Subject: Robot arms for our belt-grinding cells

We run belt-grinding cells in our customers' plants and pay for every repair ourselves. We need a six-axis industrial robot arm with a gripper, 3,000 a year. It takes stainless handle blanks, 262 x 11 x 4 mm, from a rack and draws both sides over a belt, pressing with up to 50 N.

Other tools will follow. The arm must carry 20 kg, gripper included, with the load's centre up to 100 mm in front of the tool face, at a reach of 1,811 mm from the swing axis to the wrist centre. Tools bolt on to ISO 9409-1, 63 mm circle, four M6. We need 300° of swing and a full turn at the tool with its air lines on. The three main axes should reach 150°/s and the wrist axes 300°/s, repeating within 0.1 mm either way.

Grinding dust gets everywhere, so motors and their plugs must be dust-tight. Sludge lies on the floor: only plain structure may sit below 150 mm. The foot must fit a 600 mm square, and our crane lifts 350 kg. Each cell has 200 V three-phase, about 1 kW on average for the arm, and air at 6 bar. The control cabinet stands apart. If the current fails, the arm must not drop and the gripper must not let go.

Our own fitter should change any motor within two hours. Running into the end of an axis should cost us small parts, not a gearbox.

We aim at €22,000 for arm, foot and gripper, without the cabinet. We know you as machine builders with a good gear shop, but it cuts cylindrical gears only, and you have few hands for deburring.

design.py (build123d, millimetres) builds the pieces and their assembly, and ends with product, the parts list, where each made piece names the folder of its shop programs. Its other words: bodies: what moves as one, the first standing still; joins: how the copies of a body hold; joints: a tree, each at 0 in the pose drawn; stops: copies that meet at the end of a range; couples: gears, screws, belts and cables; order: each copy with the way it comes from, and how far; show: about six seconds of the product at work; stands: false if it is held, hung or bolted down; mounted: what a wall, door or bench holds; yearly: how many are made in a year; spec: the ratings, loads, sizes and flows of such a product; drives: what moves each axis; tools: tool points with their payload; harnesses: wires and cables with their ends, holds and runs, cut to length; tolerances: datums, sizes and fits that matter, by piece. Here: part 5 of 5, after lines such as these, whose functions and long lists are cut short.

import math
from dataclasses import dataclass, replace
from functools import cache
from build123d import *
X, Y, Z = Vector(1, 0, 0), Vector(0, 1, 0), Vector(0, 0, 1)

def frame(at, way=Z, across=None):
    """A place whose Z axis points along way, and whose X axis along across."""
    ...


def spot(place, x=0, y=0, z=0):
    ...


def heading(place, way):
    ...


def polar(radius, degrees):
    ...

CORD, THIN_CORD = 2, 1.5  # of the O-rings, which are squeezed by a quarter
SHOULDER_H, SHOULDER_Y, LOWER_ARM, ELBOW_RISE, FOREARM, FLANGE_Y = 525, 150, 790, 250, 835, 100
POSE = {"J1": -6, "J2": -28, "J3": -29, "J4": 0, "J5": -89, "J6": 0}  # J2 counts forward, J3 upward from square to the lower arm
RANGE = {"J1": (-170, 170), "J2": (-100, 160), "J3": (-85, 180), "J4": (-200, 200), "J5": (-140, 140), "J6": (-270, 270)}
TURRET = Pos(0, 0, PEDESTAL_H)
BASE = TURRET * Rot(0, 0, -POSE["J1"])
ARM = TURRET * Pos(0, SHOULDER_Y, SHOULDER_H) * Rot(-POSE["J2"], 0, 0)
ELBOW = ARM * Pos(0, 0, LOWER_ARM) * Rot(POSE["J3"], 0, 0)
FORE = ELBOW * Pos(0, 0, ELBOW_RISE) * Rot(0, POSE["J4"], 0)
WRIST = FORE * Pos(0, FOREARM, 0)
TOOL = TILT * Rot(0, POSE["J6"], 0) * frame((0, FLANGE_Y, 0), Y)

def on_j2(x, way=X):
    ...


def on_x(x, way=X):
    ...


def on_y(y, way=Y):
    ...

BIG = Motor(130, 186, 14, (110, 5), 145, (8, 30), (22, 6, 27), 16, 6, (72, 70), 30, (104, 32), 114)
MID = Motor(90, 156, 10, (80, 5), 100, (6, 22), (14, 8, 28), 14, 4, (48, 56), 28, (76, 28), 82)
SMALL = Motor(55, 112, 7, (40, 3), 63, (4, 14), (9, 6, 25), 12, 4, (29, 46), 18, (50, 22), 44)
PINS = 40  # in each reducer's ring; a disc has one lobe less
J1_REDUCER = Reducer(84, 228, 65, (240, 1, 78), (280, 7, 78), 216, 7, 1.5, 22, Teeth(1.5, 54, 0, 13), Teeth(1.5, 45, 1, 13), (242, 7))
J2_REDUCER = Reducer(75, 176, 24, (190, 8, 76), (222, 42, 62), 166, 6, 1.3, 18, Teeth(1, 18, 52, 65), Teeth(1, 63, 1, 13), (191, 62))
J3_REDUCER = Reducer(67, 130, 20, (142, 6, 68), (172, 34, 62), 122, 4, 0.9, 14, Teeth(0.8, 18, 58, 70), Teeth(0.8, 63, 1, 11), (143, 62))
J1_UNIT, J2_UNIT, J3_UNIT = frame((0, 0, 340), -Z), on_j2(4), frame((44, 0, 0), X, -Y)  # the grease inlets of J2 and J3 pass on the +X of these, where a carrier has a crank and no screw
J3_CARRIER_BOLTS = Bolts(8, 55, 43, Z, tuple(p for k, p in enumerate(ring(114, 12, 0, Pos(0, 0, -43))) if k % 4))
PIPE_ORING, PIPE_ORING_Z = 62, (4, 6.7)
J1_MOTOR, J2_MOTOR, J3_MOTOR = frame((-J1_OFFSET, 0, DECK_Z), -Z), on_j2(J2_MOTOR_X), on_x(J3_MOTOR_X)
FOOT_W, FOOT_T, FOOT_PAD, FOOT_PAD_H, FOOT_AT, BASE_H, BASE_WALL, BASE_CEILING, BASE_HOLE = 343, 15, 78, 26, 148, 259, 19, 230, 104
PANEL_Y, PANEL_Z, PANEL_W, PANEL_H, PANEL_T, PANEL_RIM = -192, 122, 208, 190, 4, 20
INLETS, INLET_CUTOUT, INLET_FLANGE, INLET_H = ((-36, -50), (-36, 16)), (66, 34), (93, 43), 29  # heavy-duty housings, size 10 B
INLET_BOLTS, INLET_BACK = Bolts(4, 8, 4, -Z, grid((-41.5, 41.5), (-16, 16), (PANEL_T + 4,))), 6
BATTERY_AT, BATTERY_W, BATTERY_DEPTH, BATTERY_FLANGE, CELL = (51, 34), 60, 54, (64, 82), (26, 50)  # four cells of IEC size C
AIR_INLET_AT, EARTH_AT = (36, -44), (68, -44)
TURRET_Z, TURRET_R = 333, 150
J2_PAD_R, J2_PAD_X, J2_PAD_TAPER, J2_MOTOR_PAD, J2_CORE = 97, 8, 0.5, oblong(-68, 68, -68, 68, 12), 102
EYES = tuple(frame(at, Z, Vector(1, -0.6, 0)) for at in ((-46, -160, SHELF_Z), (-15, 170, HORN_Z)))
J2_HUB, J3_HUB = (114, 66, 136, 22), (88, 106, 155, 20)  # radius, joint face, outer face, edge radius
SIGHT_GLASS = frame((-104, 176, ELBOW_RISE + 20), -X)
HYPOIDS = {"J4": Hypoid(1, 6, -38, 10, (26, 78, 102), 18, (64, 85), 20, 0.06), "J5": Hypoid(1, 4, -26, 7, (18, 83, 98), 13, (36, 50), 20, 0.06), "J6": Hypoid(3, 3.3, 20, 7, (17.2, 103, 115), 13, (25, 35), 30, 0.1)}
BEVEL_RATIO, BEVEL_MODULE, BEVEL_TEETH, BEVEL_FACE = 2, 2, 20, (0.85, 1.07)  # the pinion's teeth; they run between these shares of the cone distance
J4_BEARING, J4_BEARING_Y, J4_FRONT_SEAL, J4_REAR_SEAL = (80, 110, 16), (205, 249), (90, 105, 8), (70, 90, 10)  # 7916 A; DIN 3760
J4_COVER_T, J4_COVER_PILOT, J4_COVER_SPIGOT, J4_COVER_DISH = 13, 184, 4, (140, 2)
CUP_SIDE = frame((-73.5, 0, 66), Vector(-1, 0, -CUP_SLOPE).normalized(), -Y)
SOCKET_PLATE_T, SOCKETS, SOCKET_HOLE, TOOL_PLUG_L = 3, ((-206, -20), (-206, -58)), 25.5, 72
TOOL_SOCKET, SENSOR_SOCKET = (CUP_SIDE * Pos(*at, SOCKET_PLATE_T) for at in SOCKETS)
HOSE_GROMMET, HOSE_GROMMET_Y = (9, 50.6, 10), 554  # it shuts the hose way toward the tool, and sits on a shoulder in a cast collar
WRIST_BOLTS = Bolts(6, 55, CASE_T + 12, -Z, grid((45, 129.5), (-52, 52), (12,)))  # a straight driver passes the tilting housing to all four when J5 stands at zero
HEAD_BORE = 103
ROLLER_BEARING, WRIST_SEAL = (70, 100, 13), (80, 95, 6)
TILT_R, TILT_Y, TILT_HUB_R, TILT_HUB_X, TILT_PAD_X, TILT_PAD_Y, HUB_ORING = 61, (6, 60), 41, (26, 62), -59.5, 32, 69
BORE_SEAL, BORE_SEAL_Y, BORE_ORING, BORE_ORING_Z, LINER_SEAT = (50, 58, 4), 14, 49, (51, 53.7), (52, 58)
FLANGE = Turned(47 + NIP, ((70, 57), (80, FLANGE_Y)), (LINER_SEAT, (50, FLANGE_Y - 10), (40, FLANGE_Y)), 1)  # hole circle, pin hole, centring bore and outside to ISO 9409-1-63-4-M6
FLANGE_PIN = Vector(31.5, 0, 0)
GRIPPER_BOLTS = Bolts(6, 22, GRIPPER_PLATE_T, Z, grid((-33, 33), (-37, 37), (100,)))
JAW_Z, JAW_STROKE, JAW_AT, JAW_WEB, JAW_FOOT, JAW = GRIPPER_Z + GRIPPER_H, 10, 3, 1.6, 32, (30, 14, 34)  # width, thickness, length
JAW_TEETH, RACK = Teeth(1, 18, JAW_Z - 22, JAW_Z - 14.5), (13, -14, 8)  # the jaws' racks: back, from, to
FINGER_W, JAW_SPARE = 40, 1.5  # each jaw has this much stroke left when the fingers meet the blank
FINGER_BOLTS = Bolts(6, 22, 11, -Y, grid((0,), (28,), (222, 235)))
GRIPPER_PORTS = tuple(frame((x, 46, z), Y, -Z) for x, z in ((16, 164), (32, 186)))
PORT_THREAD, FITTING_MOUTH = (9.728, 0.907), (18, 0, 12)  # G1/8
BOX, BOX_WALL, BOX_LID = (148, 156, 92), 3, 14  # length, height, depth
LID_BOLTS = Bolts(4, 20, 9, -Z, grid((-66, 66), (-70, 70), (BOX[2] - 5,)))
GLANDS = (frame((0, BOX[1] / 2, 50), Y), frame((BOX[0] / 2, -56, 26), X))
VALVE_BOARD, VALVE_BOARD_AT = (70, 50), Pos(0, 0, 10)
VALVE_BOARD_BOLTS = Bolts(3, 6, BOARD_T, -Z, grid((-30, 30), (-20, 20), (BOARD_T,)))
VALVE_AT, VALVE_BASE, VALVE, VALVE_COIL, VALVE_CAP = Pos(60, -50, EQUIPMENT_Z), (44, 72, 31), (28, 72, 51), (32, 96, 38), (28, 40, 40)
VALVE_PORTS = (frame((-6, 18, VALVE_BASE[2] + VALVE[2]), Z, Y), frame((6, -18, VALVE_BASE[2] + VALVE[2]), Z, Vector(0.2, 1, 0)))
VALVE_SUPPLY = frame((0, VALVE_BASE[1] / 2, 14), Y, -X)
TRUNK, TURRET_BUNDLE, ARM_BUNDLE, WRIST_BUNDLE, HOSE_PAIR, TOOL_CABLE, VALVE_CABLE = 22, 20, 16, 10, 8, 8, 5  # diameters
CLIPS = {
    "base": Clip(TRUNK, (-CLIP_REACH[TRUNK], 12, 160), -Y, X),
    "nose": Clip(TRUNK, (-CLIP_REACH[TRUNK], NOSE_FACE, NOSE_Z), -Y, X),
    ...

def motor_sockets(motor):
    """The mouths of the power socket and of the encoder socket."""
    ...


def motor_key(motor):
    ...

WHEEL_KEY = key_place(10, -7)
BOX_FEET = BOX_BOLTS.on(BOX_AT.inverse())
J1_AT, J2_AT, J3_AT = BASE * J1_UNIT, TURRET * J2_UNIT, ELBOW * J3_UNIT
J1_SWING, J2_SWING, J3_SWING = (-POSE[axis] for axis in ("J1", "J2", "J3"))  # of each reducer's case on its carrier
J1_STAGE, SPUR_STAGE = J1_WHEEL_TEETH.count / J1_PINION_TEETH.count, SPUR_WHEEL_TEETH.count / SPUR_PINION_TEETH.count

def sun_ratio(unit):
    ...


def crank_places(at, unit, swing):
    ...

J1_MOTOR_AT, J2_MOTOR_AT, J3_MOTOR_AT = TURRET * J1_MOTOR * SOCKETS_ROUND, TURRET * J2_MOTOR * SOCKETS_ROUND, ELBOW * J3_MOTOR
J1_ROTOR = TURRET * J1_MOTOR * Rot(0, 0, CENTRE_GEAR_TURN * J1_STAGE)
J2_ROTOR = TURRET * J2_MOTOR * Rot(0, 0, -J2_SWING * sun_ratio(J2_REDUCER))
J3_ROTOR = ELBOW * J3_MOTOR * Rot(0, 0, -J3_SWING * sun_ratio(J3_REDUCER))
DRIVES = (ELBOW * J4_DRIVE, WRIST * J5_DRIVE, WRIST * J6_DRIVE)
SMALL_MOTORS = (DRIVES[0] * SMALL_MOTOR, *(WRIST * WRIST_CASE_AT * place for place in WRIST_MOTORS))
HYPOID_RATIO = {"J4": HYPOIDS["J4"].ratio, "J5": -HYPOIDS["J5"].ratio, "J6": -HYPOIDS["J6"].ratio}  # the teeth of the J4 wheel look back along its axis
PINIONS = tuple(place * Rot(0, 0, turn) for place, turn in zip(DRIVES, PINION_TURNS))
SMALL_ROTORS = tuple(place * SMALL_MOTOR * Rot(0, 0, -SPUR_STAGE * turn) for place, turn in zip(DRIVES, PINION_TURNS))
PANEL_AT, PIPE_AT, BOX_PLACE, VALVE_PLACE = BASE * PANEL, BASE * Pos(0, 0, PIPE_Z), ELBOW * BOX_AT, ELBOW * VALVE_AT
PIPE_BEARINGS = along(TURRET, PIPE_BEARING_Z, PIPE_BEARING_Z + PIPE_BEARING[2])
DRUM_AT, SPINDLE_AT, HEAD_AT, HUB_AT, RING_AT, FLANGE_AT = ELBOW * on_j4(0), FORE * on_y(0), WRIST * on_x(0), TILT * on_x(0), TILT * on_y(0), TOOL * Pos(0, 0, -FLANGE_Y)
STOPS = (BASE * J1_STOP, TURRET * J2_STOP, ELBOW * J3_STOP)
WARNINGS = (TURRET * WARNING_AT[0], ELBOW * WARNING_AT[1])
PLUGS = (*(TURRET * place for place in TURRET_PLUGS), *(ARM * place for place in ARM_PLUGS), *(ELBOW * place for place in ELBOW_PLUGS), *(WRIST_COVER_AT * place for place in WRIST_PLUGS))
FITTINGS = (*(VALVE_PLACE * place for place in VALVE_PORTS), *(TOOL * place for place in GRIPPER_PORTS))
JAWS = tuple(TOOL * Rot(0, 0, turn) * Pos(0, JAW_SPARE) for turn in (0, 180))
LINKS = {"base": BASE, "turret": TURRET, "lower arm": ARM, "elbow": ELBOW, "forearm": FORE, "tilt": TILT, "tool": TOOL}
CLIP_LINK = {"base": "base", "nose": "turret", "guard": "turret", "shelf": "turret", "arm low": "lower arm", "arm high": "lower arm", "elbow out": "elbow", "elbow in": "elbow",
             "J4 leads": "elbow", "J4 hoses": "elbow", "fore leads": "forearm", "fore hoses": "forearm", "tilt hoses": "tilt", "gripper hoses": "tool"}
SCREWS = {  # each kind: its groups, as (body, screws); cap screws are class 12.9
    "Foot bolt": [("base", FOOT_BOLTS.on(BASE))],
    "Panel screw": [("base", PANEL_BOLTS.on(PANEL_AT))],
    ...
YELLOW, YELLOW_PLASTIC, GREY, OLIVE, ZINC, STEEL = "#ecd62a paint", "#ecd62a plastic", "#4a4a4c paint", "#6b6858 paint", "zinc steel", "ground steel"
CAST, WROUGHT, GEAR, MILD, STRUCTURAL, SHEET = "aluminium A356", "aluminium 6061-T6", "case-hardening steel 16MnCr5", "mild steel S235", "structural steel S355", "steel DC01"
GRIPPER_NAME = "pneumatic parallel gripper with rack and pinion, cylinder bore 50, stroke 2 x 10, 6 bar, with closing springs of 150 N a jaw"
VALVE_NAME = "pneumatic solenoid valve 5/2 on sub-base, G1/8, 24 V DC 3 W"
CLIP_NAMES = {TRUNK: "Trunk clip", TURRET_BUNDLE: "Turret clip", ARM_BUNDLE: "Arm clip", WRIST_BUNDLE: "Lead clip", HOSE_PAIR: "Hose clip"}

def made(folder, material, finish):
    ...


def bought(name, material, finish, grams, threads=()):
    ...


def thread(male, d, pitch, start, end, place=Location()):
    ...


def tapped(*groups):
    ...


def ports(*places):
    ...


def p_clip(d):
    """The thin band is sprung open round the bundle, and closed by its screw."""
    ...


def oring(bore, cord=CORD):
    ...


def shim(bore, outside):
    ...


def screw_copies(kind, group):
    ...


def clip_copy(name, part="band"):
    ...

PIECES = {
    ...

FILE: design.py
    "J4 shim": shim(80, 90),
    "J4 outer shim": shim(100, 110),
    "Wheel shim": shim(70, 80),
    "Bevel shim": shim(15, 21),
    "J6 shim": shim(14, 20),
    "Pipe O-ring": oring(PIPE_ORING),
    "J4 cover O-ring": oring(J4_COVER_PILOT),
    "J4 retainer O-ring": oring(J4_BEARING[1]),
    "Retainer O-ring": oring(ROLLER_BEARING[1], THIN_CORD),
    "Wrist cover O-ring": oring(HEAD_BORE, THIN_CORD),
    "Hub O-ring": oring(HUB_ORING),
    "Bore O-ring": oring(BORE_ORING),
    "J4 case O-ring": bought("O-ring 59 x 2, NBR 70", "rubber NBR", "black rubber", 0.8),
    "Wrist case O-ring": bought("O-ring 92 x 2, NBR 70", "rubber NBR", "black rubber", 1.1),
    "Gripper stem": made("gripper_stem", WROUGHT, "black anodised aluminium"),
    "Gripper plate": made("gripper_plate", WROUGHT, "black anodised aluminium"),
    "Gripper body": bought(GRIPPER_NAME, "aluminium", "#77797c paint", 1800, tapped(GRIPPER_BOLTS) + ports(*GRIPPER_PORTS)),
    "Gripper jaw": bought(GRIPPER_NAME, "hardened steel", "blackened steel", 170, tapped(FINGER_BOLTS)),
    "Gripper pinion": bought(GRIPPER_NAME, "hardened steel", STEEL, 14),
    "Gripper finger": made("gripper_finger", "alloy steel 42CrMo4", "blackened steel"),
    "Blank": {**bought("handle blank to be ground, 262 x 11 x 4", "stainless steel", "steel", 90), "prop": True},
    "Elbow fitting": bought("push-in elbow G1/8, 4 mm tube, swivelling, 10 bar", "brass", "nickel", 12, thread(True, *PORT_THREAD, 0, -6)),
    "Equipment plate": made("equipment_plate", MILD, ZINC),
    "Cable mast": made("cable_mast", STRUCTURAL, ZINC),
    "Junction box": bought("junction box 148 x 156 x 92 with brass inserts, IP65", "ABS", "light grey plastic", 300, tapped(LID_BOLTS, VALVE_BOARD_BOLTS.on(VALVE_BOARD_AT), BOX_FEET) + [t for p in GLANDS for t in thread(False, 16, 1.5, 0, -BOX_WALL, p)]),
    "Junction box lid": bought("lid of the junction box 148 x 156", "ABS", "light grey plastic", 120),
    "Valve board": made("valve_board", "FR4", "green"),
    "Tool cable gland": bought("cable gland M16 x 1.5 for 5 to 10 mm", "PA6", "light grey plastic", 8, thread(True, 16, 1.5, 0, -8)),
    "Valve cable gland": bought("cable gland M16 x 1.5 for 3 to 7 mm", "PA6", "black plastic", 8, thread(True, 16, 1.5, 0, -8)),
    "Valve body": bought(VALVE_NAME, "aluminium", "aluminium", 420, ports(*VALVE_PORTS, VALVE_SUPPLY)),
    "Valve coil": bought(VALVE_NAME, "PA6", "black plastic", 150),
    "Valve cap": bought(VALVE_NAME, "PA6", "black plastic", 30),
    "Supply fitting": bought("push-in fitting G1/8, 6 mm tube, 10 bar", "brass", "nickel", 10, thread(True, *PORT_THREAD, 0, -6)),
    "Elbow socket": bought("circular panel socket M23, 6 contacts, rear mounting, thread M25 x 1.5", "zinc", "nickel", 40, thread(True, 25, 1.5, -5, 4) + thread(True, 23, 1, 4, 18)),
    "Elbow socket nut": bought("panel nut M25 x 1.5", "brass", "nickel", 6, thread(False, 25, 1.5, 0, 3.5)),
    "Tool plug": bought("circular cable plug M23, 6 contacts", "zinc", "#4d4a32 paint", 80, thread(False, 23, 1, 5, 18)),
    "Socket cap": bought("blanking cap M23", "zinc", "#8a8462 paint", 40, thread(False, 23, 1, 5, 18)),
    **{f"{name} {part}": entry for d, name in CLIP_NAMES.items() for part, entry in p_clip(d).items()},
    **{name: {"bought": f"{bolts.norm} M{bolts.d}x{bolts.length}"} for name, ((_, bolts), *_) in SCREWS.items()},
}

BODIES = {  # the blank is held between both fingers, but listed with jaw 1; each main bearing of a reducer is one ring that goes with its case
    "base": ["Pedestal floor-1", "Pedestal column-1", "Pedestal top-1", "Base-1", "Base bracket-1", "Connector plate-1", "Power inlet-1", "Signal inlet-1", "Air inlet-1",
        "Air inlet nut-1", "Earth nut-1", "Battery box-1", "Battery cap-1", "Cell-1", "Cell-2", "Cell-3", "Cell-4", "Standoff-1", "Standoff-2", "Standoff-3", "Standoff-4",
        "Battery board-1", "Cable pipe-1", "Pipe bush-1", "Pipe bearing inner ring-1", "Pipe bearing inner ring-2", "Pipe circlip-1", "Stop pin-1", "J1 stop buffer-1",
        "J1 reducer carrier-1", "Pipe O-ring-1"],
    "J1 centre gear": ["Pipe bearing outer ring-1", "Pipe bearing outer ring-2", "Centre gear circlip-1", "Centre gear-1"],
    "turret": ["Pipe seal-1", "Turret-1", "Stop dog-1", "Warning plate-1", "Cable guard-1", "Shoulder cover-1", "Eye bolt-1", "Eye bolt-2", "Stop pin-2", "Stop buffer-1", "Lubricant plug-1",
        "Lubricant plug-2", "Lubricant plug-3", "J1 reducer case-1", "J1 reducer bearing-1", "J1 reducer bearing-2", "J1 reducer seal-1", "J1 reducer O-ring-1",
        "J2 reducer carrier-1", "Main motor stator-1", "Main motor stator-2", "Main motor brake-1", "Main motor brake-2", "Main motor encoder-1", "Main motor encoder-2",
        "Main motor O-ring-1", "Main motor O-ring-2"],
    "elbow": ["Stop pin-3", "Stop buffer-2", "Warning plate-2", "Lubricant plug-6", "Lubricant plug-7", "Lubricant plug-8", "J3 reducer carrier-1", "J3 motor stator-1", "J3 motor brake-1",
        "J3 motor encoder-1", "J3 motor O-ring-1", "Wrist motor stator-1", "Wrist motor brake-1", "Wrist motor encoder-1", "Wrist motor O-ring-1", "Elbow casing-1",
        "J3 motor cover-1", "J4 motor cover-1", "Socket plate-1", "Elbow bracket-1", "Sight glass-1", "J4 gear case-1", "Dowel-1", "Dowel-2", "Pinion sleeve-1",
        "Pinion bearing outer ring-1", "Pinion bearing outer ring-2", "J4 bearing outer ring-1", "J4 bearing outer ring-2", "J4 spacer-1", "J4 outer shim-1", "J4 retainer-1",
        "J4 front seal-1", "J4 rear cover-1", "J4 rear seal-1", "Pinion shim-1", "J4 cover O-ring-1", "J4 retainer O-ring-1", "J4 case O-ring-1", "Elbow fitting-1",
        "Elbow fitting-2", "Equipment plate-1", "Cable mast-1", "Junction box-1", "Junction box lid-1", "Valve board-1", "Tool cable gland-1", "Valve cable gland-1",
        "Valve body-1", "Valve coil-1", "Valve cap-1", "Supply fitting-1", "Elbow socket-1", "Elbow socket-2", "Elbow socket nut-1", "Elbow socket nut-2", "Tool plug-1",
        "Socket cap-1"],
    "lower arm": ["Lubricant plug-4", "Lubricant plug-5", "J2 reducer case-1", "J2 reducer bearing-1", "J2 reducer bearing-2", "J2 reducer seal-1", "J2 reducer O-ring-1",
        "J3 reducer case-1", "J3 reducer bearing-1", "J3 reducer bearing-2", "J3 reducer seal-1", "J3 reducer O-ring-1", "Lower arm-1", "Arm cable cover-1"],
    "forearm": ["Lubricant plug-9", "Lubricant plug-10", "Wrist motor stator-2", "Wrist motor stator-3", "Wrist motor brake-2", "Wrist motor brake-3", "Wrist motor encoder-2",
        "Wrist motor encoder-3", "Wrist motor O-ring-2", "Wrist motor O-ring-3", "Pinion sleeve-2", "Pinion sleeve-3", "Pinion bearing outer ring-3",
        "Pinion bearing outer ring-4", "Pinion bearing outer ring-5", "Pinion bearing outer ring-6", "J4 hypoid wheel-1",
        "J4 bearing inner ring-1", "J4 bearing inner ring-2", "J4 spindle-1", "J4 key-1", "J4 lock nut-1", "J4 liner-1", "Forearm-1", "Forearm cover-1", "Forearm gasket-1", "Hose grommet-1", "Wrist gear case-1",
        "Wrist dowel-1", "Wrist dowel-2", "Wrist housing-1", "Wrist cover-1", "Roller bearing outer ring-1", "Wrist retainer-1", "Wrist seal-1", "Pinion shim-2", "Pinion shim-3",
        "J4 shim-1", "Retainer O-ring-1", "Wrist cover O-ring-1", "Wrist case O-ring-1"],
    "J1 crank 1": ["J1 reducer crank-1"],
    "J1 crank 2": ["J1 reducer crank-2"],
    "J1 crank 3": ["J1 reducer crank-3"],
    "J1 disc 1": ["J1 reducer disc-1"],
    "J1 disc 2": ["J1 reducer disc-2"],
    "J2 crank 1": ["J2 reducer crank-1"],
    "J2 crank 2": ["J2 reducer crank-2"],
    "J2 crank 3": ["J2 reducer crank-3"],
    "J2 disc 1": ["J2 reducer disc-1"],
    "J2 disc 2": ["J2 reducer disc-2"],
    "J3 crank 1": ["J3 reducer crank-1"],
    "J3 crank 2": ["J3 reducer crank-2"],
    "J3 crank 3": ["J3 reducer crank-3"],
    "J3 disc 1": ["J3 reducer disc-1"],
    "J3 disc 2": ["J3 reducer disc-2"],
    "J1 rotor": ["Main motor rotor-1", "Main motor key-1", "J1 pinion-1"],
    "J2 rotor": ["Main motor rotor-2", "Main motor key-2", "J2 pinion-1"],
    "J3 rotor": ["J3 motor rotor-1", "J3 motor key-1", "J3 pinion-1"],
    "J4 rotor": ["Wrist motor rotor-1", "Wrist motor key-1", "Spur pinion-1", "Spur pinion washer-1"],
    "J5 rotor": ["Wrist motor rotor-2", "Wrist motor key-2", "Spur pinion-2", "Spur pinion washer-2"],
    "J6 rotor": ["Wrist motor rotor-3", "Wrist motor key-3", "Spur pinion-3", "Spur pinion washer-3"],
    "tool": ["Dowel-3", "Dowel-4", "Dowel-5", "Dowel-6", "Wrist liner-1", "Roller bearing inner ring-2", "Bevel wheel-1", "Tool flange-1", "Wheel shim-2", "Bore O-ring-1", "Gripper stem-1", "Gripper plate-1", "Gripper body-1",
        "Elbow fitting-3", "Elbow fitting-4"],
    "J4 pinion": ["Spur wheel-1", "Spur wheel key-1", "Spur wheel nut, thread lock-1", "Pinion spacer-1", "Pinion head shim-1", "Pinion bearing inner ring-1", "Pinion bearing inner ring-2", "J4 hypoid pinion-1"],
    "J5 pinion": ["Spur wheel-2", "Spur wheel key-2", "Spur wheel nut, thread lock-2", "Pinion spacer-2", "Pinion head shim-2", "Pinion bearing inner ring-3", "Pinion bearing inner ring-4", "J5 hypoid pinion-1"],
    "J6 pinion": ["Spur wheel-3", "Spur wheel key-3", "Spur wheel nut, thread lock-3", "Pinion spacer-3", "Pinion head shim-3", "Pinion bearing inner ring-5", "Pinion bearing inner ring-6", "J6 hypoid pinion-1"],
    "tilt": ["J5 hypoid wheel-1", "Roller bearing outer ring-2", "Roller bearing inner ring-1", "Wrist retainer-2", "Wrist seal-2", "J5 hub-1", "Tilting housing-1", "Bore seal-1",
        "Cross bearing outer ring-1", "Cross bearing outer ring-2", "Wheel shim-1", "Retainer O-ring-2", "Hub O-ring-1"],
    "J6 cross shaft": ["J6 hypoid wheel-1", "Cross bearing inner ring-1", "Cross bearing inner ring-2", "Bevel pinion-1", "Cross shaft washer-1", "Cross shaft nut, thread lock-1",
        "Cross spacer-1", "Bevel shim-1", "J6 shim-1"],
    "jaw 1": ["Gripper jaw-1", "Gripper finger-1", "Blank-1"],
    "jaw 2": ["Gripper jaw-2", "Gripper finger-2"],
    "gripper pinion": ["Gripper pinion-1"],
}
J3_WASHERS = [f"J3 carrier washer-{k + 1}" for k in range(len(J3_CARRIER_BOLTS.seats))]
BODIES["elbow"] += J3_WASHERS
for kind, groups in SCREWS.items():
    for group, (body, _) in enumerate(groups):
        BODIES[body] += screw_copies(kind, group)
for clip_name, body in CLIP_LINK.items():
    BODIES[body] += [clip_copy(clip_name), clip_copy(clip_name, "liner")]

JOINS = [
    ["Pedestal column-1", "Pedestal floor-1", "weld"], ["Pedestal top-1", "Pedestal column-1", "weld"],
    *([f"Standoff-{k}", "Connector plate-1", "press"] for k in (1, 2, 3, 4)),  # self-clinching; their knurled heads are not drawn
    ["J1 stop buffer-1", "Stop pin-1", "press"], *([f"Stop buffer-{k}", f"Stop pin-{k + 1}", "press"] for k in (1, 2)),
    # Shaft seals are sold 0.3 oversize and dowels to m6; both are drawn at their nominal size
    ["Pipe seal-1", "Turret-1", "press"], ["J4 front seal-1", "J4 retainer-1", "press"], ["J4 rear seal-1", "J4 rear cover-1", "press"],
    *([f"Wrist seal-{k}", f"Wrist retainer-{k}", "press"] for k in (1, 2)),
    *([f"Dowel-{k}", "J4 gear case-1", "press"] for k in (1, 2)), *([f"Dowel-{k}", "Gripper stem-1", "press"] for k in (3, 4)), *([f"Dowel-{k}", "Gripper plate-1", "press"] for k in (5, 6)),
    *([f"Wrist dowel-{k}", "Wrist gear case-1", "press"] for k in (1, 2)),
    ["Pipe bush-1", "Cable pipe-1", "snap"], ["J4 liner-1", "J4 spindle-1", "snap"], ["Wrist liner-1", "Tool flange-1", "press"], ["Bore seal-1", "Tilting housing-1", "press"],
    ["Hose grommet-1", "Forearm-1", "snap"],
]


# ---------------------------------------------------------------- joints and gearing


def hinge(name, on, place, moves=None, sense=1):
    """A hinge about the Z axis of place; a main axis has its range, counted from the pose."""
    limits = {"range": [end - POSE[name] for end in RANGE[name]]} if name in RANGE else {}
    return {"name": name, "type": "hinge", "on": on, "moves": moves or name, "at": place.position, "axis": heading(place, Z * sense), **limits}


def geared(follows, drive, ratio, follower, driver, unit=False):
    return {"follows": follows, "drive": drive, "ratio": ratio, "between": [follower, driver], **({"unit": True} if unit else {})}


JAW_OPENING = JAW_STROKE - JAW_SPARE
JOINTS = [
    hinge("J1", "base", TURRET, "turret"), hinge("J2", "turret", J2_AT, "lower arm", -1), hinge("J3", "lower arm", J3_AT, "elbow"),
    hinge("J4", "elbow", DRUM_AT, "forearm"), hinge("J5", "forearm", HEAD_AT, "tilt"), hinge("J6", "tilt", RING_AT, "tool"),
    *({"name": f"jaw {k}", "type": "slide", "on": "tool", "moves": f"jaw {k}", "at": spot(place, z=JAW_Z), "axis": heading(place, Y), "range": [0, JAW_OPENING]} for k, place in enumerate(JAWS, 1)),
    hinge("J1 centre gear", "base", PIPE_BEARINGS[0]), hinge("J1 rotor", "turret", J1_ROTOR), hinge("J2 rotor", "turret", J2_ROTOR), hinge("J3 rotor", "elbow", J3_ROTOR),
    hinge("J6 cross shaft", "tilt", HUB_AT), hinge("gripper pinion", "tool", TOOL * Pos(0, 0, JAW_TEETH.start)),
]
COUPLES = [geared("gripper pinion", "jaw 1", math.degrees(1 / JAW_TEETH.pitch_r), "Gripper pinion-1", "Gripper jaw-1"),
           geared("jaw 2", "gripper pinion", math.radians(JAW_TEETH.pitch_r), "Gripper jaw-2", "Gripper pinion-1")]
for axis, body, at, unit, swing in (("J1", "base", J1_AT, J1_REDUCER, J1_SWING), ("J2", "turret", J2_AT, J2_REDUCER, J2_SWING), ("J3", "elbow", J3_AT, J3_REDUCER, J3_SWING)):
    cranks = crank_places(at, unit, swing)
    for k, side in ((1, 1), (2, -1)):
        JOINTS.append({**hinge(f"{axis} disc {k}", f"{axis} crank 1", cranks[0] * Pos(side * unit.throw, 0, 0)), "range": [PINS * (end - POSE[axis]) for end in RANGE[axis]]})
        COUPLES.append(geared(f"{axis} disc {k}", axis, PINS, f"{axis} reducer disc-{k}", f"{axis} reducer {'carrier' if axis == 'J3' else 'case'}-1", unit=True))
    for k, crank in enumerate(cranks, 1):
        JOINTS.append(hinge(f"{axis} crank {k}", body, crank))
        COUPLES.append(geared(f"{axis} crank {k}", f"{axis} disc 1", -1, f"{axis} reducer crank-{k}", f"{axis} reducer disc-1", unit=True))
COUPLES += [
    geared("J1 centre gear", "J1 crank 1", sun_ratio(J1_REDUCER) / PINS, "Centre gear-1", "J1 reducer crank-1"),
    geared("J1 rotor", "J1 centre gear", J1_STAGE * (1 + 1 / sun_ratio(J1_REDUCER)), "J1 pinion-1", "Centre gear-1"),  # the motor goes round with the turret
    geared("J2 rotor", "J2 crank 1", -sun_ratio(J2_REDUCER) / PINS, "J2 pinion-1", "J2 reducer crank-1"),
    geared("J3 rotor", "J3 crank 1", -sun_ratio(J3_REDUCER) / PINS, "J3 pinion-1", "J3 reducer crank-1"),
    geared("J6 cross shaft", "J6", -BEVEL_RATIO, "Bevel pinion-1", "Bevel wheel-1"),
]
for k, (axis, body, wheel) in enumerate((("J4", "elbow", "J4"), ("J5", "forearm", "J5"), ("J6", "forearm", "J6 cross shaft"))):
    JOINTS += [hinge(f"{axis} pinion", body, DRIVES[k]), hinge(f"{axis} rotor", body, SMALL_ROTORS[k])]
    COUPLES += [geared(f"{axis} pinion", wheel, HYPOID_RATIO[axis], f"{axis} hypoid pinion-1", f"{axis} hypoid wheel-1"),
                geared(f"{axis} rotor", f"{axis} pinion", -SPUR_STAGE, f"Spur pinion-{k + 1}", f"Spur wheel-{k + 1}")]

# Motor, its copy, rated and peak torque at the joint, speed
SERVOS = {"J1": ("Main", 1, 1100, 2450, 195), "J2": ("Main", 2, 1225, 3000, 175), "J3": ("J3", 1, 490, 1100, 180),
          "J4": ("Wrist", 1, 62, 150, 360), "J5": ("Wrist", 2, 62, 150, 360), "J6": ("Wrist", 3, 40, 90, 550)}


# ---------------------------------------------------------------- order of assembly


def put(copies, place=None, travel=0):
    """A step that brings copies in along the Z axis of place, from travel away (from below, if negative)."""
    step = {"put": [copies] if isinstance(copies, str) else list(copies)}
    return {**step, "from": heading(place, Z * math.copysign(1, travel)), "travel": abs(travel)} if travel else step


def fasten(kind, group=0, beyond=20):
    bolts = SCREWS[kind][group][1]
    return {"put": screw_copies(kind, group), "from": -bolts.way, "travel": bolts.length + beyond}


def aside(name, *steps):
    return {"group": name, "steps": list(steps)}


def bearing(name, k):
    return [f"{name} bearing inner ring-{k}", f"{name} bearing outer ring-{k}"]


def reducer(axis):
    return [f"{axis} reducer {part}-{k + 1}" for part, count in (("case", 1), ("carrier", 1), ("crank", 3), ("disc", 2), ("bearing", 2), ("seal", 1)) for k in range(count)]


def clip_on(*names):
    return [step for name in names for step in (put([clip_copy(name), clip_copy(name, "liner")], LINKS[CLIP_LINK[name]] * CLIPS[name].place, 25), fasten("Clip screw", list(CLIPS).index(name)))]


def motor_in(axis, motor, rotor, *pinion):
    """The motor gets its key and pinion on the bench, and slides into mesh."""
    name, k = SERVOS[axis][:2]
    return [aside(f"{axis} motor", put([f"{name} motor {part}-{k}" for part in ("stator", "rotor", "brake", "encoder")]), put(f"{name} motor O-ring-{k}", rotor, 40),
                  put(f"{name} motor key-{k}", rotor * motor_key(motor), 15), *pinion), put(f"@{axis} motor", rotor, -85), fasten(f"{name} motor screw", k - 1, motor.length)]


def wrist_motor_in(k):
    rotor = SMALL_ROTORS[k - 1]
    return motor_in(f"J{k + 3}", SMALL, rotor, put(f"Spur pinion-{k}", rotor, 30), put(f"Spur pinion washer-{k}", rotor, 10), fasten("Spur pinion screw, thread lock", k - 1))


def hypoid_pinion_in(k):
    """The pinion gets its bearings on the bench, and is screwed into mesh along its own thread."""
    drive, name = PINIONS[k - 1], f"J{k + 3}"
    return [aside(f"{name} pinion shaft", put(f"{name} hypoid pinion-1"), put(f"Pinion head shim-{k}", drive, -90), put(bearing("Pinion", 2 * k), drive, -90),
                  put([f"Pinion spacer-{k}", f"Pinion sleeve-{k}"], drive, -75), put(bearing("Pinion", 2 * k - 1), drive, -40), put(f"Spur wheel key-{k}", drive * WHEEL_KEY, 10)),
            {**put(f"@{name} pinion shaft", drive, -120), "lead": HYPOIDS[name].lead, "at": drive.position},
            put(f"Pinion shim-{k}", drive, -30), put(f"Spur wheel-{k}", drive, -30), put(f"Spur wheel nut, thread lock-{k}", drive, -12)]


ORDER = [
    put("Pedestal floor-1"), put("Pedestal column-1", BASE, 30), put("Pedestal top-1", BASE, 30),
    aside("centre gear", put("Centre gear-1"), put(bearing("Pipe", 1), BASE, 35), put(bearing("Pipe", 2), BASE, 25), put("Centre gear circlip-1", BASE, 15)),
    aside("turret", put("Turret-1"), put("Pipe seal-1", TURRET, -75), *(put(f"Eye bolt-{k}", TURRET * place, 25) for k, place in enumerate(EYES, 1)),
          put("Stop pin-2", STOPS[1], 35), put("Stop buffer-1", STOPS[1], 45), put("Warning plate-1", WARNINGS[0], 20), fasten("Button screw", 3)),
    aside("pipe", put("Cable pipe-1"), put("Pipe O-ring-1", BASE, 160)),

    aside("waist", put(reducer("J1")), put("@pipe", BASE, -170), fasten("Pipe screw"), put("@centre gear", BASE, 100), put("Pipe circlip-1", BASE, 40),
          put("J1 reducer O-ring-1", BASE, 90), put("@turret", BASE, 100), fasten("J1 case screw"), put("Pipe bush-1", BASE, 30), put("Stop dog-1", BASE, -30), fasten("Dog screw"),
          put("Base-1", BASE, -40), fasten("J1 carrier screw"), put("Base bracket-1", BASE, -240), fasten("Bracket screw", 0)),
    put("@waist", BASE, 40), fasten("Foot bolt"), put("Stop pin-1", STOPS[0], 32), put("J1 stop buffer-1", STOPS[0], 25),
    aside("lower arm", put("Lower arm-1"), put("J2 reducer O-ring-1", J2_AT, -50), put(reducer("J2"), J2_AT, -60), fasten("J2 case screw"),
          put("J3 reducer O-ring-1", J3_AT, -40), put(reducer("J3"), J3_AT, -40), fasten("J3 case screw")),
    put("@lower arm", J2_AT, 40), fasten("J2 carrier screw"),
    *motor_in("J2", BIG, J2_ROTOR, put("J2 pinion-1", J2_ROTOR, 30), fasten("J2 pinion screw, thread lock")),
    *motor_in("J1", BIG, J1_ROTOR, put("J1 pinion-1", J1_ROTOR, 30), fasten("J1 pinion screw, thread lock")),
    aside("elbow", put("Elbow casing-1"), put("Stop pin-3", STOPS[2], 35), put("Stop buffer-2", STOPS[2], 45), put("Warning plate-2", WARNINGS[1], 20), fasten("Button screw", 4), put("Sight glass-1", ELBOW * SIGHT_GLASS, 15),
          put(bearing("J4", 1), DRUM_AT, 75), put("J4 spacer-1", DRUM_AT, 60), put("J4 outer shim-1", DRUM_AT, 30), put(bearing("J4", 2), DRUM_AT, 30),
          put("J4 retainer O-ring-1", DRUM_AT, 10), put("J4 retainer-1", DRUM_AT, 15), fasten("J4 housing screw", 0), put("J4 front seal-1", DRUM_AT, 15)),
    put("@elbow", J3_AT, -30), put(J3_WASHERS, J3_AT, -25), fasten("J3 carrier screw"),
    *motor_in("J3", MID, J3_ROTOR, put("J3 pinion-1", J3_ROTOR, 30), fasten("J3 pinion screw, thread lock")),
    aside("forearm", put("Forearm-1"), put("Hose grommet-1", SPINDLE_AT, 60), put("J4 spindle-1", SPINDLE_AT, -15), fasten("Forearm screw")),
    put("@forearm", DRUM_AT, 200), put("J4 shim-1", DRUM_AT, -120), {"put": ["J4 key-1"], "path": [heading(SPINDLE_AT, X * 12), heading(SPINDLE_AT, Z * -120)]},
    put("J4 hypoid wheel-1", DRUM_AT, -120), put("J4 lock nut-1", DRUM_AT, -90),
    aside("J4 cover", put("J4 rear cover-1"), put("J4 rear seal-1", DRUM_AT, 20)), put("J4 cover O-ring-1", DRUM_AT, -20),
    put("@J4 cover", DRUM_AT, -30), fasten("J4 housing screw", 1), put("J4 liner-1", DRUM_AT, -115),
    *hypoid_pinion_in(1),
    aside("J4 gear case", put("J4 gear case-1"), put(["Dowel-1", "Dowel-2"], DRIVES[0], 15), put("J4 case O-ring-1", DRIVES[0], 10)),
    put("@J4 gear case", DRIVES[0], -35), fasten("J4 case screw"), *wrist_motor_in(1),
    aside("wrist liner", put("Wrist liner-1"), put("Bore O-ring-1", RING_AT, 15)),
    aside("flange", put("Tool flange-1"), put("@wrist liner", RING_AT, -15), put(bearing("Roller", 2), RING_AT, -55), put("Wheel shim-2", RING_AT, -45),
          put("Bevel wheel-1", RING_AT, -45), fasten("Bevel screw, thread lock")),
    aside("cross shaft", put("Bevel pinion-1"), put("Bevel shim-1", HUB_AT, 60), put(bearing("Cross", 1), HUB_AT, 60), put("Cross spacer-1", HUB_AT, 50)),
    aside("J5 hub", put("J5 hub-1"), put("@cross shaft", HUB_AT, -60), put(bearing("Cross", 2), HUB_AT, 35), put("J6 shim-1", HUB_AT, 25)),
    aside("tilting unit", put("Tilting housing-1"), put("Bore seal-1", RING_AT, 60), put("@flange", RING_AT, 60), put("Retainer O-ring-2", RING_AT, 55),
          put("Wrist retainer-2", RING_AT, 55), fasten("Retainer screw", 1), put("Wrist seal-2", RING_AT, 50), put("Hub O-ring-1", HUB_AT, 10), put("@J5 hub", HUB_AT, 40)),
    aside("wrist gear case", put("Wrist gear case-1"), put(["Wrist dowel-1", "Wrist dowel-2"], SPINDLE_AT, 50), put("Wrist case O-ring-1", SPINDLE_AT, 10)),
    aside("wrist", put("Wrist housing-1"), put(bearing("Roller", 1), HEAD_AT, -30), put("Retainer O-ring-1", HEAD_AT, -10),
          put("Wrist retainer-1", HEAD_AT, -20), fasten("Retainer screw", 0), put("Wrist seal-1", HEAD_AT, -15),
          put("@tilting unit", HEAD_AT, -60), put("Wheel shim-1", HEAD_AT, 45), put("J5 hypoid wheel-1", HEAD_AT, 45), fasten("J5 hub screw, thread lock"),
          put("J6 hypoid wheel-1", HEAD_AT, 40), put("Cross shaft washer-1", HEAD_AT, 25), put("Cross shaft nut, thread lock-1", HEAD_AT, 25),
          *hypoid_pinion_in(2), *hypoid_pinion_in(3), put("@wrist gear case", SPINDLE_AT, -35), fasten("Wrist case screw"), *wrist_motor_in(2), *wrist_motor_in(3)),
    put("@wrist", SPINDLE_AT, 125),
    *({"put": [f"Wrist screw-{k}"], "path": [heading(WRIST, Y * (WRIST_BOLTS.length + 5)), heading(WRIST, Z * math.copysign(90, -p.Y))]} for k, p in enumerate(WRIST_BOLTS.seats, 1)),
    put("Wrist cover O-ring-1", HEAD_AT, 10), put("Wrist cover-1", HEAD_AT, 20), fasten("Wrist cover screw"),
    *(put(f"Lubricant plug-{k}", place, 15) for k, place in enumerate(PLUGS, 1)),  # each of the five chambers is filled with its outlet open
    put("Elbow bracket-1", ELBOW, 20), fasten("Bracket screw", 2),
    aside("equipment", put("Equipment plate-1"), put("Junction box-1", ELBOW, 20), fasten("Box screw"), put("Valve board-1", BOX_PLACE, 80), fasten("Board screw", 1),
          put("Tool cable gland-1", BOX_PLACE * GLANDS[0], 15), put("Valve cable gland-1", BOX_PLACE * GLANDS[1], 15),
          put(["Valve body-1", "Valve coil-1", "Valve cap-1"], ELBOW, 20), fasten("Valve screw"), put(["Elbow fitting-1", "Elbow fitting-2"], ELBOW, 15), put("Supply fitting-1", VALVE_PLACE * VALVE_SUPPLY, 15)),
    put("@equipment", ELBOW, 20), fasten("Bracket screw", 3),
    # The harness comes tested from its form board. It is threaded from the base, motor plugs first, and then clamped
    *clip_on("base", "nose"), aside("guard", put("Cable guard-1"), fasten("Guard screw"), *clip_on("guard")), put("@guard", TURRET, 40), fasten("Bracket screw", 1),
    *clip_on("shelf", "arm low", "arm high", "elbow out", "elbow in", "fore leads", "fore hoses"),
    aside("mast", put("Cable mast-1"), *clip_on("J4 leads", "J4 hoses")), put("@mast", ELBOW, 20), fasten("Mast screw"), *clip_on("tilt hoses"),
    aside("stem", put("Gripper stem-1"), put("Dowel-3", TOOL, -15), put("Dowel-4", TOOL, 15)), put("@stem", TOOL, 20), fasten("Stem screw", 0),
    aside("gripper plate", put("Gripper plate-1"), put(["Dowel-5", "Dowel-6"], TOOL, 15)), put("@gripper plate", TOOL, 15), fasten("Stem screw", 1),
    put(["Gripper body-1", "Gripper jaw-1", "Gripper jaw-2", "Gripper pinion-1"], TOOL, 20), fasten("Gripper screw", 0), put(["Elbow fitting-3", "Elbow fitting-4"], FITTINGS[2], 15), *clip_on("gripper hoses"),
    *(step for k, jaw in enumerate(JAWS, 1) for step in (put(f"Gripper finger-{k}", jaw * on_y(0), 30), fasten("Gripper screw", k))),
    aside("panel", put("Connector plate-1"), put([f"Standoff-{k}" for k in (1, 2, 3, 4)], PANEL_AT, 15), put("Battery board-1", PANEL_AT, -15), fasten("Board screw", 0),
          put(["Power inlet-1", "Signal inlet-1"], PANEL_AT, 20), fasten("Inlet screw", 0), fasten("Inlet screw", 1), put("Air inlet-1", PANEL_AT, 30), put("Air inlet nut-1", PANEL_AT, -25),
          fasten("Earth stud"), put("Earth nut-1", PANEL_AT, -20), put("Battery box-1", PANEL_AT, 60), put([f"Cell-{k}" for k in (1, 2, 3, 4)], PANEL_AT, 60),
          put("Battery cap-1", PANEL_AT, 15), fasten("Battery cap screw")),
    put("@panel", PANEL_AT, 60), fasten("Panel screw"),
    aside("J4 motor cover", put("J4 motor cover-1"), put("Socket plate-1", ELBOW * CUP_SIDE, 10),
          put(["Elbow socket-1", "Elbow socket-2"], ELBOW * CUP_SIDE, -28), put(["Elbow socket nut-1", "Elbow socket nut-2"], ELBOW * CUP_SIDE, 25)),
    put("J3 motor cover-1", J3_AT, -185), fasten("Button screw", 0), fasten("Button screw", 1), put("@J4 motor cover", ELBOW, -140), fasten("Socket plate screw"),
    put(["Tool plug-1", "Socket cap-1"], ELBOW * CUP_SIDE, 20), put("Junction box lid-1", BOX_PLACE, 20), fasten("Lid screw"),
    put("Forearm gasket-1", FORE * on_x(0), 20), put("Forearm cover-1", FORE * on_x(0), 20), fasten("Button screw", 2), put("Arm cable cover-1", J2_AT, 40), fasten("Cover screw", 2),
    put("Shoulder cover-1", J2_AT, -180), fasten("Cover screw", 0), fasten("Cover screw", 1), put("Blank-1", TOOL * on_x(0), -50),
]


# ---------------------------------------------------------------- wiring and air

# The cabinet holds the six-axis amplifier, the brake outputs and the two-channel stop circuit, which cuts motor power and drops all brakes. Its rails reach the arm at the base:
#   Power inlet:  200 V three-phase to each motor (15, 15, 6, 2.4, 2.4 and 2.4 A), 90 V DC to each brake (0.3 A), earth to the stud
#   Signal inlet: 5 V, 0.2 A and a serial pair to each encoder, whose screen has a pin of its own and is earthed in the cabinet; 24 V, 0.5 A with one output (gripper valve) and one input to the sockets at the elbow
#   Battery box:  6 V, 2 mA through the battery board to the encoders, which keep their count while the cabinet is off
# The main motors give 0.8 N m an ampere and that of J3 0.73, so their back-EMF stays under 200 V at the axes' top speeds. They hold their rated torque to 2000 rpm, and their rated power beyond
# All motors and their plugs are sealed to IP67: grinding dust that enters by the J4 bore or the covers' notches reaches nothing live
MOTOR_WIRES = {"J1": (BIG, J1_MOTOR_AT, 12, 15), "J2": (BIG, J2_MOTOR_AT, 12, 15), "J3": (MID, J3_MOTOR_AT, 18, 6),
               **{f"J{k}": (SMALL, place, 20, 2.4) for k, place in enumerate(SMALL_MOTORS, 4)}}  # motor, place, AWG, amps
# Without current the valve's spring sends the air to port B, so the gripper stays shut
HOSE_COIL = (48, 8, 88, 2)  # round the gripper's stem: radius, from, to, turns


def wire_end(on, by, place, **more):
    return {"on": on, "by": by, "at": place.position, "out": heading(place, Z), "row": heading(place, X), **more}


def held(*names):
    return {name: {"by": clip_copy(name, "liner"), "at": spot(LINKS[CLIP_LINK[name]], *CLIPS[name].eye), "along": heading(LINKS[CLIP_LINK[name]] * CLIPS[name].place, Y)} for name in names}


def gland(name, k):
    return {"gland": {"by": f"{name} cable gland-1", "at": spot(BOX_PLACE * GLANDS[k], z=8.5), "along": heading(BOX_PLACE * GLANDS[k], Z)}}


def led(link, *points):
    return [spot(link, *p) for p in points]


def sleeved(cover, *via):
    return {"via": list(via), "cover": cover}


ARM_ENDS = {
    **{name.lower(): wire_end("Connector plate-1", "heavy-duty 42", PANEL_AT * frame((*at, -INLET_BACK), -Z), drawn=f"{name} inlet-1", amps=amps, fitted_in_place=True, keyed="coding pins")
       for name, at, amps in zip(("Power", "Signal"), INLETS, (16, 10))},
    "air": wire_end("Air inlet-1", "fitting", PANEL_AT * frame((*AIR_INLET_AT, -18), -Z)),
    "earth": wire_end("Earth stud-1", "ring M5", PANEL_AT * frame((*EARTH_AT, 0), Y, -Z)),
    "backup": {"board": "Battery board-1", "ref": "J2", "fitted_in_place": True},
    "valve": wire_end("Supply fitting-1", "fitting", VALVE_PLACE * VALVE_SUPPLY * Pos(0, 0, FITTING_MOUTH[0])),
    **{name: wire_end(f"Elbow socket-{k}", "solder", ELBOW * place * frame((0, 0, -12), -Z), pitch=4) for k, (name, place) in enumerate((("tool", TOOL_SOCKET), ("sensor", SENSOR_SOCKET)), 1)},
}
ARM_WIRES = [["PE", "power.37", "earth.1", "2.5 mm2 green-yellow"],
             *([net, f"signal.{25 + 3 * k + pin}", f"{end}.{pin + 1}", f"AWG24 PTFE flex {colour}", 0.5]
               for k, (end, line) in enumerate((("tool", "RO1"), ("sensor", "RI1"))) for pin, (net, colour) in enumerate((("+24V", "brown"), ("GND", "blue"), (line, "white"))))]
ARM_CABLES = [{"kind": "black PU hose 6x4", "d": 6, "colour": "black", "from": "air", "to": "valve"}]
for k, (axis, (motor, place, gauge, amps)) in enumerate(MOTOR_WIRES.items()):
    unit = f"{SERVOS[axis][0]} motor {'encoder' if motor is SMALL else 'stator'}-{SERVOS[axis][1]}"
    for end, by, mouth in zip(("motor", "encoder"), ("M23 6", "M12 8") if motor is BIG else ("M12 power 6", "M12 8"), motor_sockets(motor)):
        ARM_ENDS[f"{axis} {end}"] = wire_end(unit, by, place * mouth, keyed="marker sleeve and length", **({"exit": heading(ELBOW, -Y), "row": heading(ELBOW, X)} if axis == "J4" else {}))
    ARM_WIRES += [[f"{axis} {phase}", f"power.{6 * k + pin}", f"{axis} motor.{pin}", f"AWG{gauge} PTFE flex 600 V {colour}", amps]
                  for pin, (phase, colour) in enumerate((("U", "red"), ("V", "white"), ("W", "black")), 1)]
    ARM_WIRES += [["PE", f"power.{6 * k + 4}", f"{axis} motor.4", f"AWG{gauge} PTFE flex 600 V green-yellow"],
                  *([f"{axis} BRAKE{pole}", f"power.{6 * k + pin}", f"{axis} motor.{pin}", "AWG22 PTFE flex 600 V orange", 0.3] for pin, pole in ((5, "+"), (6, "-"))),
                  *([net, f"backup.{2 * k + pin}", f"{axis} encoder.{4 + pin}", f"AWG26 PTFE flex {colour}", 0.01] for pin, net, colour in ((1, "+6V", "violet"), (2, "GND", "grey")))]
    ARM_CABLES.append({"kind": "4x0.14 screened twisted-pair robot cable", "d": 4.4, "from": "signal", "to": f"{axis} encoder", "cores": [
        [net, str(4 * k + pin), str(pin), colour, 0.2] for pin, (net, colour) in enumerate((("+5V", "red"), ("GND", "black"), (f"{axis} DATA+", "blue"), (f"{axis} DATA-", "white")), 1)]
        + [["SCREEN", str(31 + k), "8", "drain"]]})

HARNESSES = [
    {"name": "Arm", "after": "@equipment", "ends": ARM_ENDS, "wires": ARM_WIRES, "cables": ARM_CABLES,
     "holds": {**held("base", "nose", "guard", "shelf", "arm low", "arm high", "elbow out", "elbow in", "J4 leads", "fore leads"),
               "entry": {"at": spot(BASE, -8, -72, 86), "along": heading(BASE, Y)}, "drop": {"at": spot(ELBOW, -38, 94, 62), "along": heading(ELBOW, Z)}},
     "runs": [
         ["power", 127, "entry"], ["signal", 134, "entry"], ["air", 116, "entry"], ["backup", 150, *led(BASE, (-22, -135, 135)), "entry"], ["power", 170, *led(BASE, (-40, -160, 116), (45, -170, 112)), "earth"],
         sleeved("sleeve", "entry", 112, "base"), sleeved("braid", "base", 432, "nose"),
         sleeved("sleeve", "nose", 215, *led(TURRET, (-15, 20, 605), (-45, 70, 615), (-60, 115, 610)), "J2 motor"),
         sleeved("sleeve", "nose", 305, *led(TURRET, (-10, 25, 625), (-50, 110, 640), (-80, 170, 615)), "J2 encoder"),
         sleeved("sleeve", "nose", 230, *led(TURRET, (-5, -63, 612)), "guard"),
         sleeved("sleeve", "guard", 200, *led(TURRET, (-35, -120, 455), (-95, -100, 430)), "J1 motor"), sleeved("sleeve", "guard", 148, *led(TURRET, (-45, -100, 452)), "J1 encoder"),
         sleeved("sleeve", "guard", 175, *led(TURRET, (15, -128, 425)), "shelf"),
         sleeved("sleeve", "shelf", 590, *led(TURRET, (190, -100, 405), (235, 20, 480), (215, 95, 610)), "arm low"), sleeved("sleeve", "arm low", 376, "arm high"),
         sleeved("grey sleeve", "arm high", 425, *led(ARM, (225, 10, 710)), *led(ELBOW, (300, 55, 30), (280, 95, 105)), "elbow out"), sleeved("sleeve", "elbow out", 135, "elbow in"),
         sleeved("sleeve", "elbow in", 165, *led(ELBOW, (-8, 98, 128), (-38, 94, 95)), "drop"), ["elbow in", 145, *led(ELBOW, (28, 82, 126), (38, 48, 124)), "valve"],
         ["drop", 120, *led(ELBOW, (-44, 80, 22), (-70, 58, 12)), "J3 motor"], ["drop", 140, *led(ELBOW, (-42, 82, 8), (-72, 58, -10)), "J3 encoder"],
         ["drop", 185, *led(ELBOW, (-48, 100, -40), (-48, 120, -76)), "J4 motor"], ["drop", 195, *led(ELBOW, (-28, 88, -45), (-28, 114, -81)), "J4 encoder"],
         ["drop", 187, *led(ELBOW, (-20, 102, 36), (-8, 125, 34), (-8, 165, 36), (-25, 203, 44)), "tool"], ["drop", 197, *led(ELBOW, (-20, 102, 22), (-8.3, 125, 14), (-8.3, 165, 10), (-25, 203, 8)), "sensor"],
         sleeved("sleeve", "elbow in", 275, *led(ELBOW, (5, 84, 140), (-12, 35, 170), (-8, -2, 208), (0, 18, 239)), "J4 leads"), sleeved("sleeve", "J4 leads", 440, *led(FORE, (6, 300, -9)), "fore leads"),
         ["fore leads", 110, "J5 motor"], ["fore leads", 120, "J5 encoder"], ["fore leads", 110, "J6 motor"], ["fore leads", 92, "J6 encoder"],
     ]},
    {"name": "Battery", "after": "Battery box-1",
     "ends": {"box": wire_end("Battery box-1", "lead", PANEL_AT * frame((*BATTERY_AT, PANEL_T + 4 - BATTERY_DEPTH), -Z), pitch=3), "board": {"board": "Battery board-1", "ref": "J1"}},
     "runs": [sleeved("twisted", "box", 148, *led(BASE, (25, -118, 180), (-40, -135, 195)), "board")],
     "wires": [["BAT", "box.1", "board.1", "AWG24 red", 0.1], ["GND", "box.2", "board.2", "AWG24 black", 0.1]]},
    {"name": "Tool cable", "after": "Tool plug-1", "holds": gland("Tool", 0),
     "ends": {"plug": wire_end("Elbow socket-1", "M23 6", ELBOW * TOOL_SOCKET * Pos(0, 0, TOOL_PLUG_L), drawn="Tool plug-1"), "board": {"board": "Valve board-1", "ref": "J1", "fitted_in_place": True}},
     "runs": [["plug", 590, *led(ELBOW, (-205, 203, 30), (-255, 150, 40), (-200, 100, 130), (-135, 88, 250), (-108, 62, 322), (-86, 18, 320)), "gland"], ["gland", 125, *led(BOX_PLACE, (-6, 15, 50)), "board"]],
     "cables": [{"kind": "3x0.34 PUR cable", "d": TOOL_CABLE, "from": "plug", "to": "board", "cores": [["+24V", "1", "1", "brown", 0.5], ["GND", "2", "2", "blue", 0.5], ["RO1", "3", "3", "black", 0.01]]}]},
    {"name": "Valve cable", "after": "Supply fitting-1", "holds": gland("Valve", 1),
     "ends": {"coil": wire_end("Valve coil-1", "lead", VALVE_PLACE * frame((-VALVE_COIL[0] / 2, -90, 50), -X), pitch=2), "board": {"board": "Valve board-1", "ref": "J2", "fitted_in_place": True}},
     "runs": [["coil", 148, *led(ELBOW, (-35, -135, 135)), "gland"], ["gland", 130, *led(BOX_PLACE, (32, -45, 38), (22, -12, 50)), "board"]],
     "cables": [{"kind": "2x0.34 PUR cable", "d": VALVE_CABLE, "from": "coil", "to": "board", "cores": [["COIL+", "1", "1", "brown", 0.13], ["COIL-", "2", "2", "blue", 0.13]]}]},
    {"name": "Gripper air", "holds": held("J4 hoses", "fore hoses", "tilt hoses", "gripper hoses"), "after": "Gripper finger-2",
     "ends": {name: wire_end(f"Elbow fitting-{k}", "fitting", place * frame(FITTING_MOUTH, X)) for k, (name, place) in enumerate(zip(("A", "B", "open", "shut"), FITTINGS), 1)},
     "runs": [["A", 115, *led(ELBOW, (28, 10, 232)), "J4 hoses"], ["B", 148, *led(ELBOW, (62, -18, 226), (15, 8, 254)), "J4 hoses"], ["J4 hoses", 420, *led(FORE, (0, 300, 10)), "fore hoses"],
              ["fore hoses", 440, *led(FORE, (0, HOSE_GROMMET_Y - 10, 0), (0, HOSE_GROMMET_Y + 20, 0), (-45, 740, 18), (-70, 830, 22)), "tilt hoses"],
              ["tilt hoses", 740, *led(TOOL, (-68, 8, -30), *((*polar(HOSE_COIL[0], 150 - 60 * k), HOSE_COIL[1] + (HOSE_COIL[2] - HOSE_COIL[1]) * k / (6 * HOSE_COIL[3])) for k in range(1, 6 * HOSE_COIL[3] + 1))), "gripper hoses"],
              ["gripper hoses", 76, *led(TOOL, (12, 57, 112)), "open"], ["gripper hoses", 108, *led(TOOL, (28, 57, 116)), "shut"]],
     "cables": [{"kind": "red PU hose 4x2.5", "d": 4, "colour": "red", "from": port, "to": side} for port, side in (("A", "open"), ("B", "shut"))]},
]


def pilot_seat(place, z, d, **more):
    return {"at": spot(place, *polar(d / 2, 45), z), "size": "H7", **more}


IN_LINE = 0.05  # a motor's seat lies within half of this from the axis of its reducer's seat
TOLERANCES = {
    "Base": {"features": [pilot_seat(Pos(0, 0, BASE_H), -2, J1_REDUCER.carrier)]},
    "Turret": {"datums": [spot(on_j2(J2_PAD_X - 4), 0, 62), spot(on_j2(J2_PAD_X - 2), 0, J2_REDUCER.carrier / 2)],
               "features": [pilot_seat(on_j2(J2_PAD_X), -2, J2_REDUCER.carrier), pilot_seat(J2_MOTOR, 3, BIG.pilot[0], position=IN_LINE),
                            pilot_seat(Pos(0, 0, TURRET_Z), 4, J1_REDUCER.body[0]), pilot_seat(J1_MOTOR, 3, BIG.pilot[0])]},
    "Lower arm": {"features": [pilot_seat(on_x(J2_HUB[1]), 8, J2_REDUCER.body[0]), pilot_seat(frame((J3_HUB[1], 0, LOWER_ARM), X), 4, J3_REDUCER.body[0])]},
    "Elbow casing": {"datums": [spot(J3_UNIT, 0, 46), spot(J3_UNIT, 0, J3_REDUCER.carrier / 2, 1.5)],
                     "features": [pilot_seat(J3_UNIT, 1.5, J3_REDUCER.carrier), pilot_seat(J3_MOTOR, 3, MID.pilot[0], position=IN_LINE)]},
    "Tool flange": {"datums": [[36, 5, FLANGE_Y], [0, FLANGE.inside[-1][0] / 2, FLANGE_Y - 3]], "features": [pilot_seat(Pos(0, 0, FLANGE_Y), -4, FLANGE.inside[-1][0]), {"at": FLANGE_PIN + Z * (FLANGE_Y - 4), "size": "H7", "position": 0.02}]},
    "together": [["Elbow casing", "J4 gear case"]],
}

product = {
    "name": "Six-axis industrial robot arm, 20 kg, with gripper",
    "yearly": 3000,
    "pieces": PIECES,
    "bodies": BODIES,
    "joins": JOINS,
    "joints": JOINTS,
    "couples": COUPLES,
    "stops": [{"joint": f"jaw {k}", "at": end, "between": pair} for k in (1, 2)
              for end, pair in ((0, ["Gripper finger-2", "Blank-1"]), (JAW_OPENING, [f"Gripper jaw-{k}", "Gripper body-1"]))],
    "drives": [
        *({"joint": axis, "by": [f"{name} motor stator-{k}", f"{name} motor rotor-{k}"], "rated": rated, "peak": peak, "speed": speed, "brake": True, **({"with": "J5"} if axis == "J6" else {})}
          for axis, (name, k, rated, peak, speed) in SERVOS.items()),
        {"joint": "jaw 1", "by": ["Gripper body-1", "Gripper jaw-1"], "rated": 1300, "peak": 1470, "speed": 60},  # both jaws together, by air and springs
    ],
    "tools": [{"on": "Tool flange-1", "at": TOOL.position, "payload_kg": 20}],
    "harnesses": HARNESSES,
    "order": ORDER,
    "show": [
        {"move": {"J1": -70, "J2": 48, "J3": 22, "J5": 26, "jaw 1": JAW_OPENING}, "seconds": 1.5},
        {"move": {"jaw 1": 0}, "seconds": 0.4},
        {"move": {"J1": 25, "J2": 35, "J3": 12, "J4": 40, "J5": 75, "J6": -60}, "seconds": 1.5},
        {"move": {"J1": 42, "J2": 42, "J3": 20, "J4": 65, "J5": 55}, "seconds": 0.8},
        {"move": {"J6": 120}, "seconds": 0.6},
        {"move": {"J1": 25, "J2": 35, "J3": 12, "J4": -30, "J5": 70}, "seconds": 0.8},
        {"move": {"J1": 0, "J2": 0, "J3": 0, "J4": 0, "J5": 0, "J6": 0}, "seconds": 1.2},
    ],
    "tolerances": TOLERANCES,
    "stands": False,
    "mounted": ["Pedestal floor-1"],
    "spec": {"grams": 300000, "volts": 200, "watts": 1000,
             "flows": [{"of": "air", "bar": 6, "in": spot(PANEL_AT, *AIR_INLET_AT, 12), "out": spot(VALVE_PLACE * VALVE_SUPPLY, z=2), "bore": 3.5}]},
}
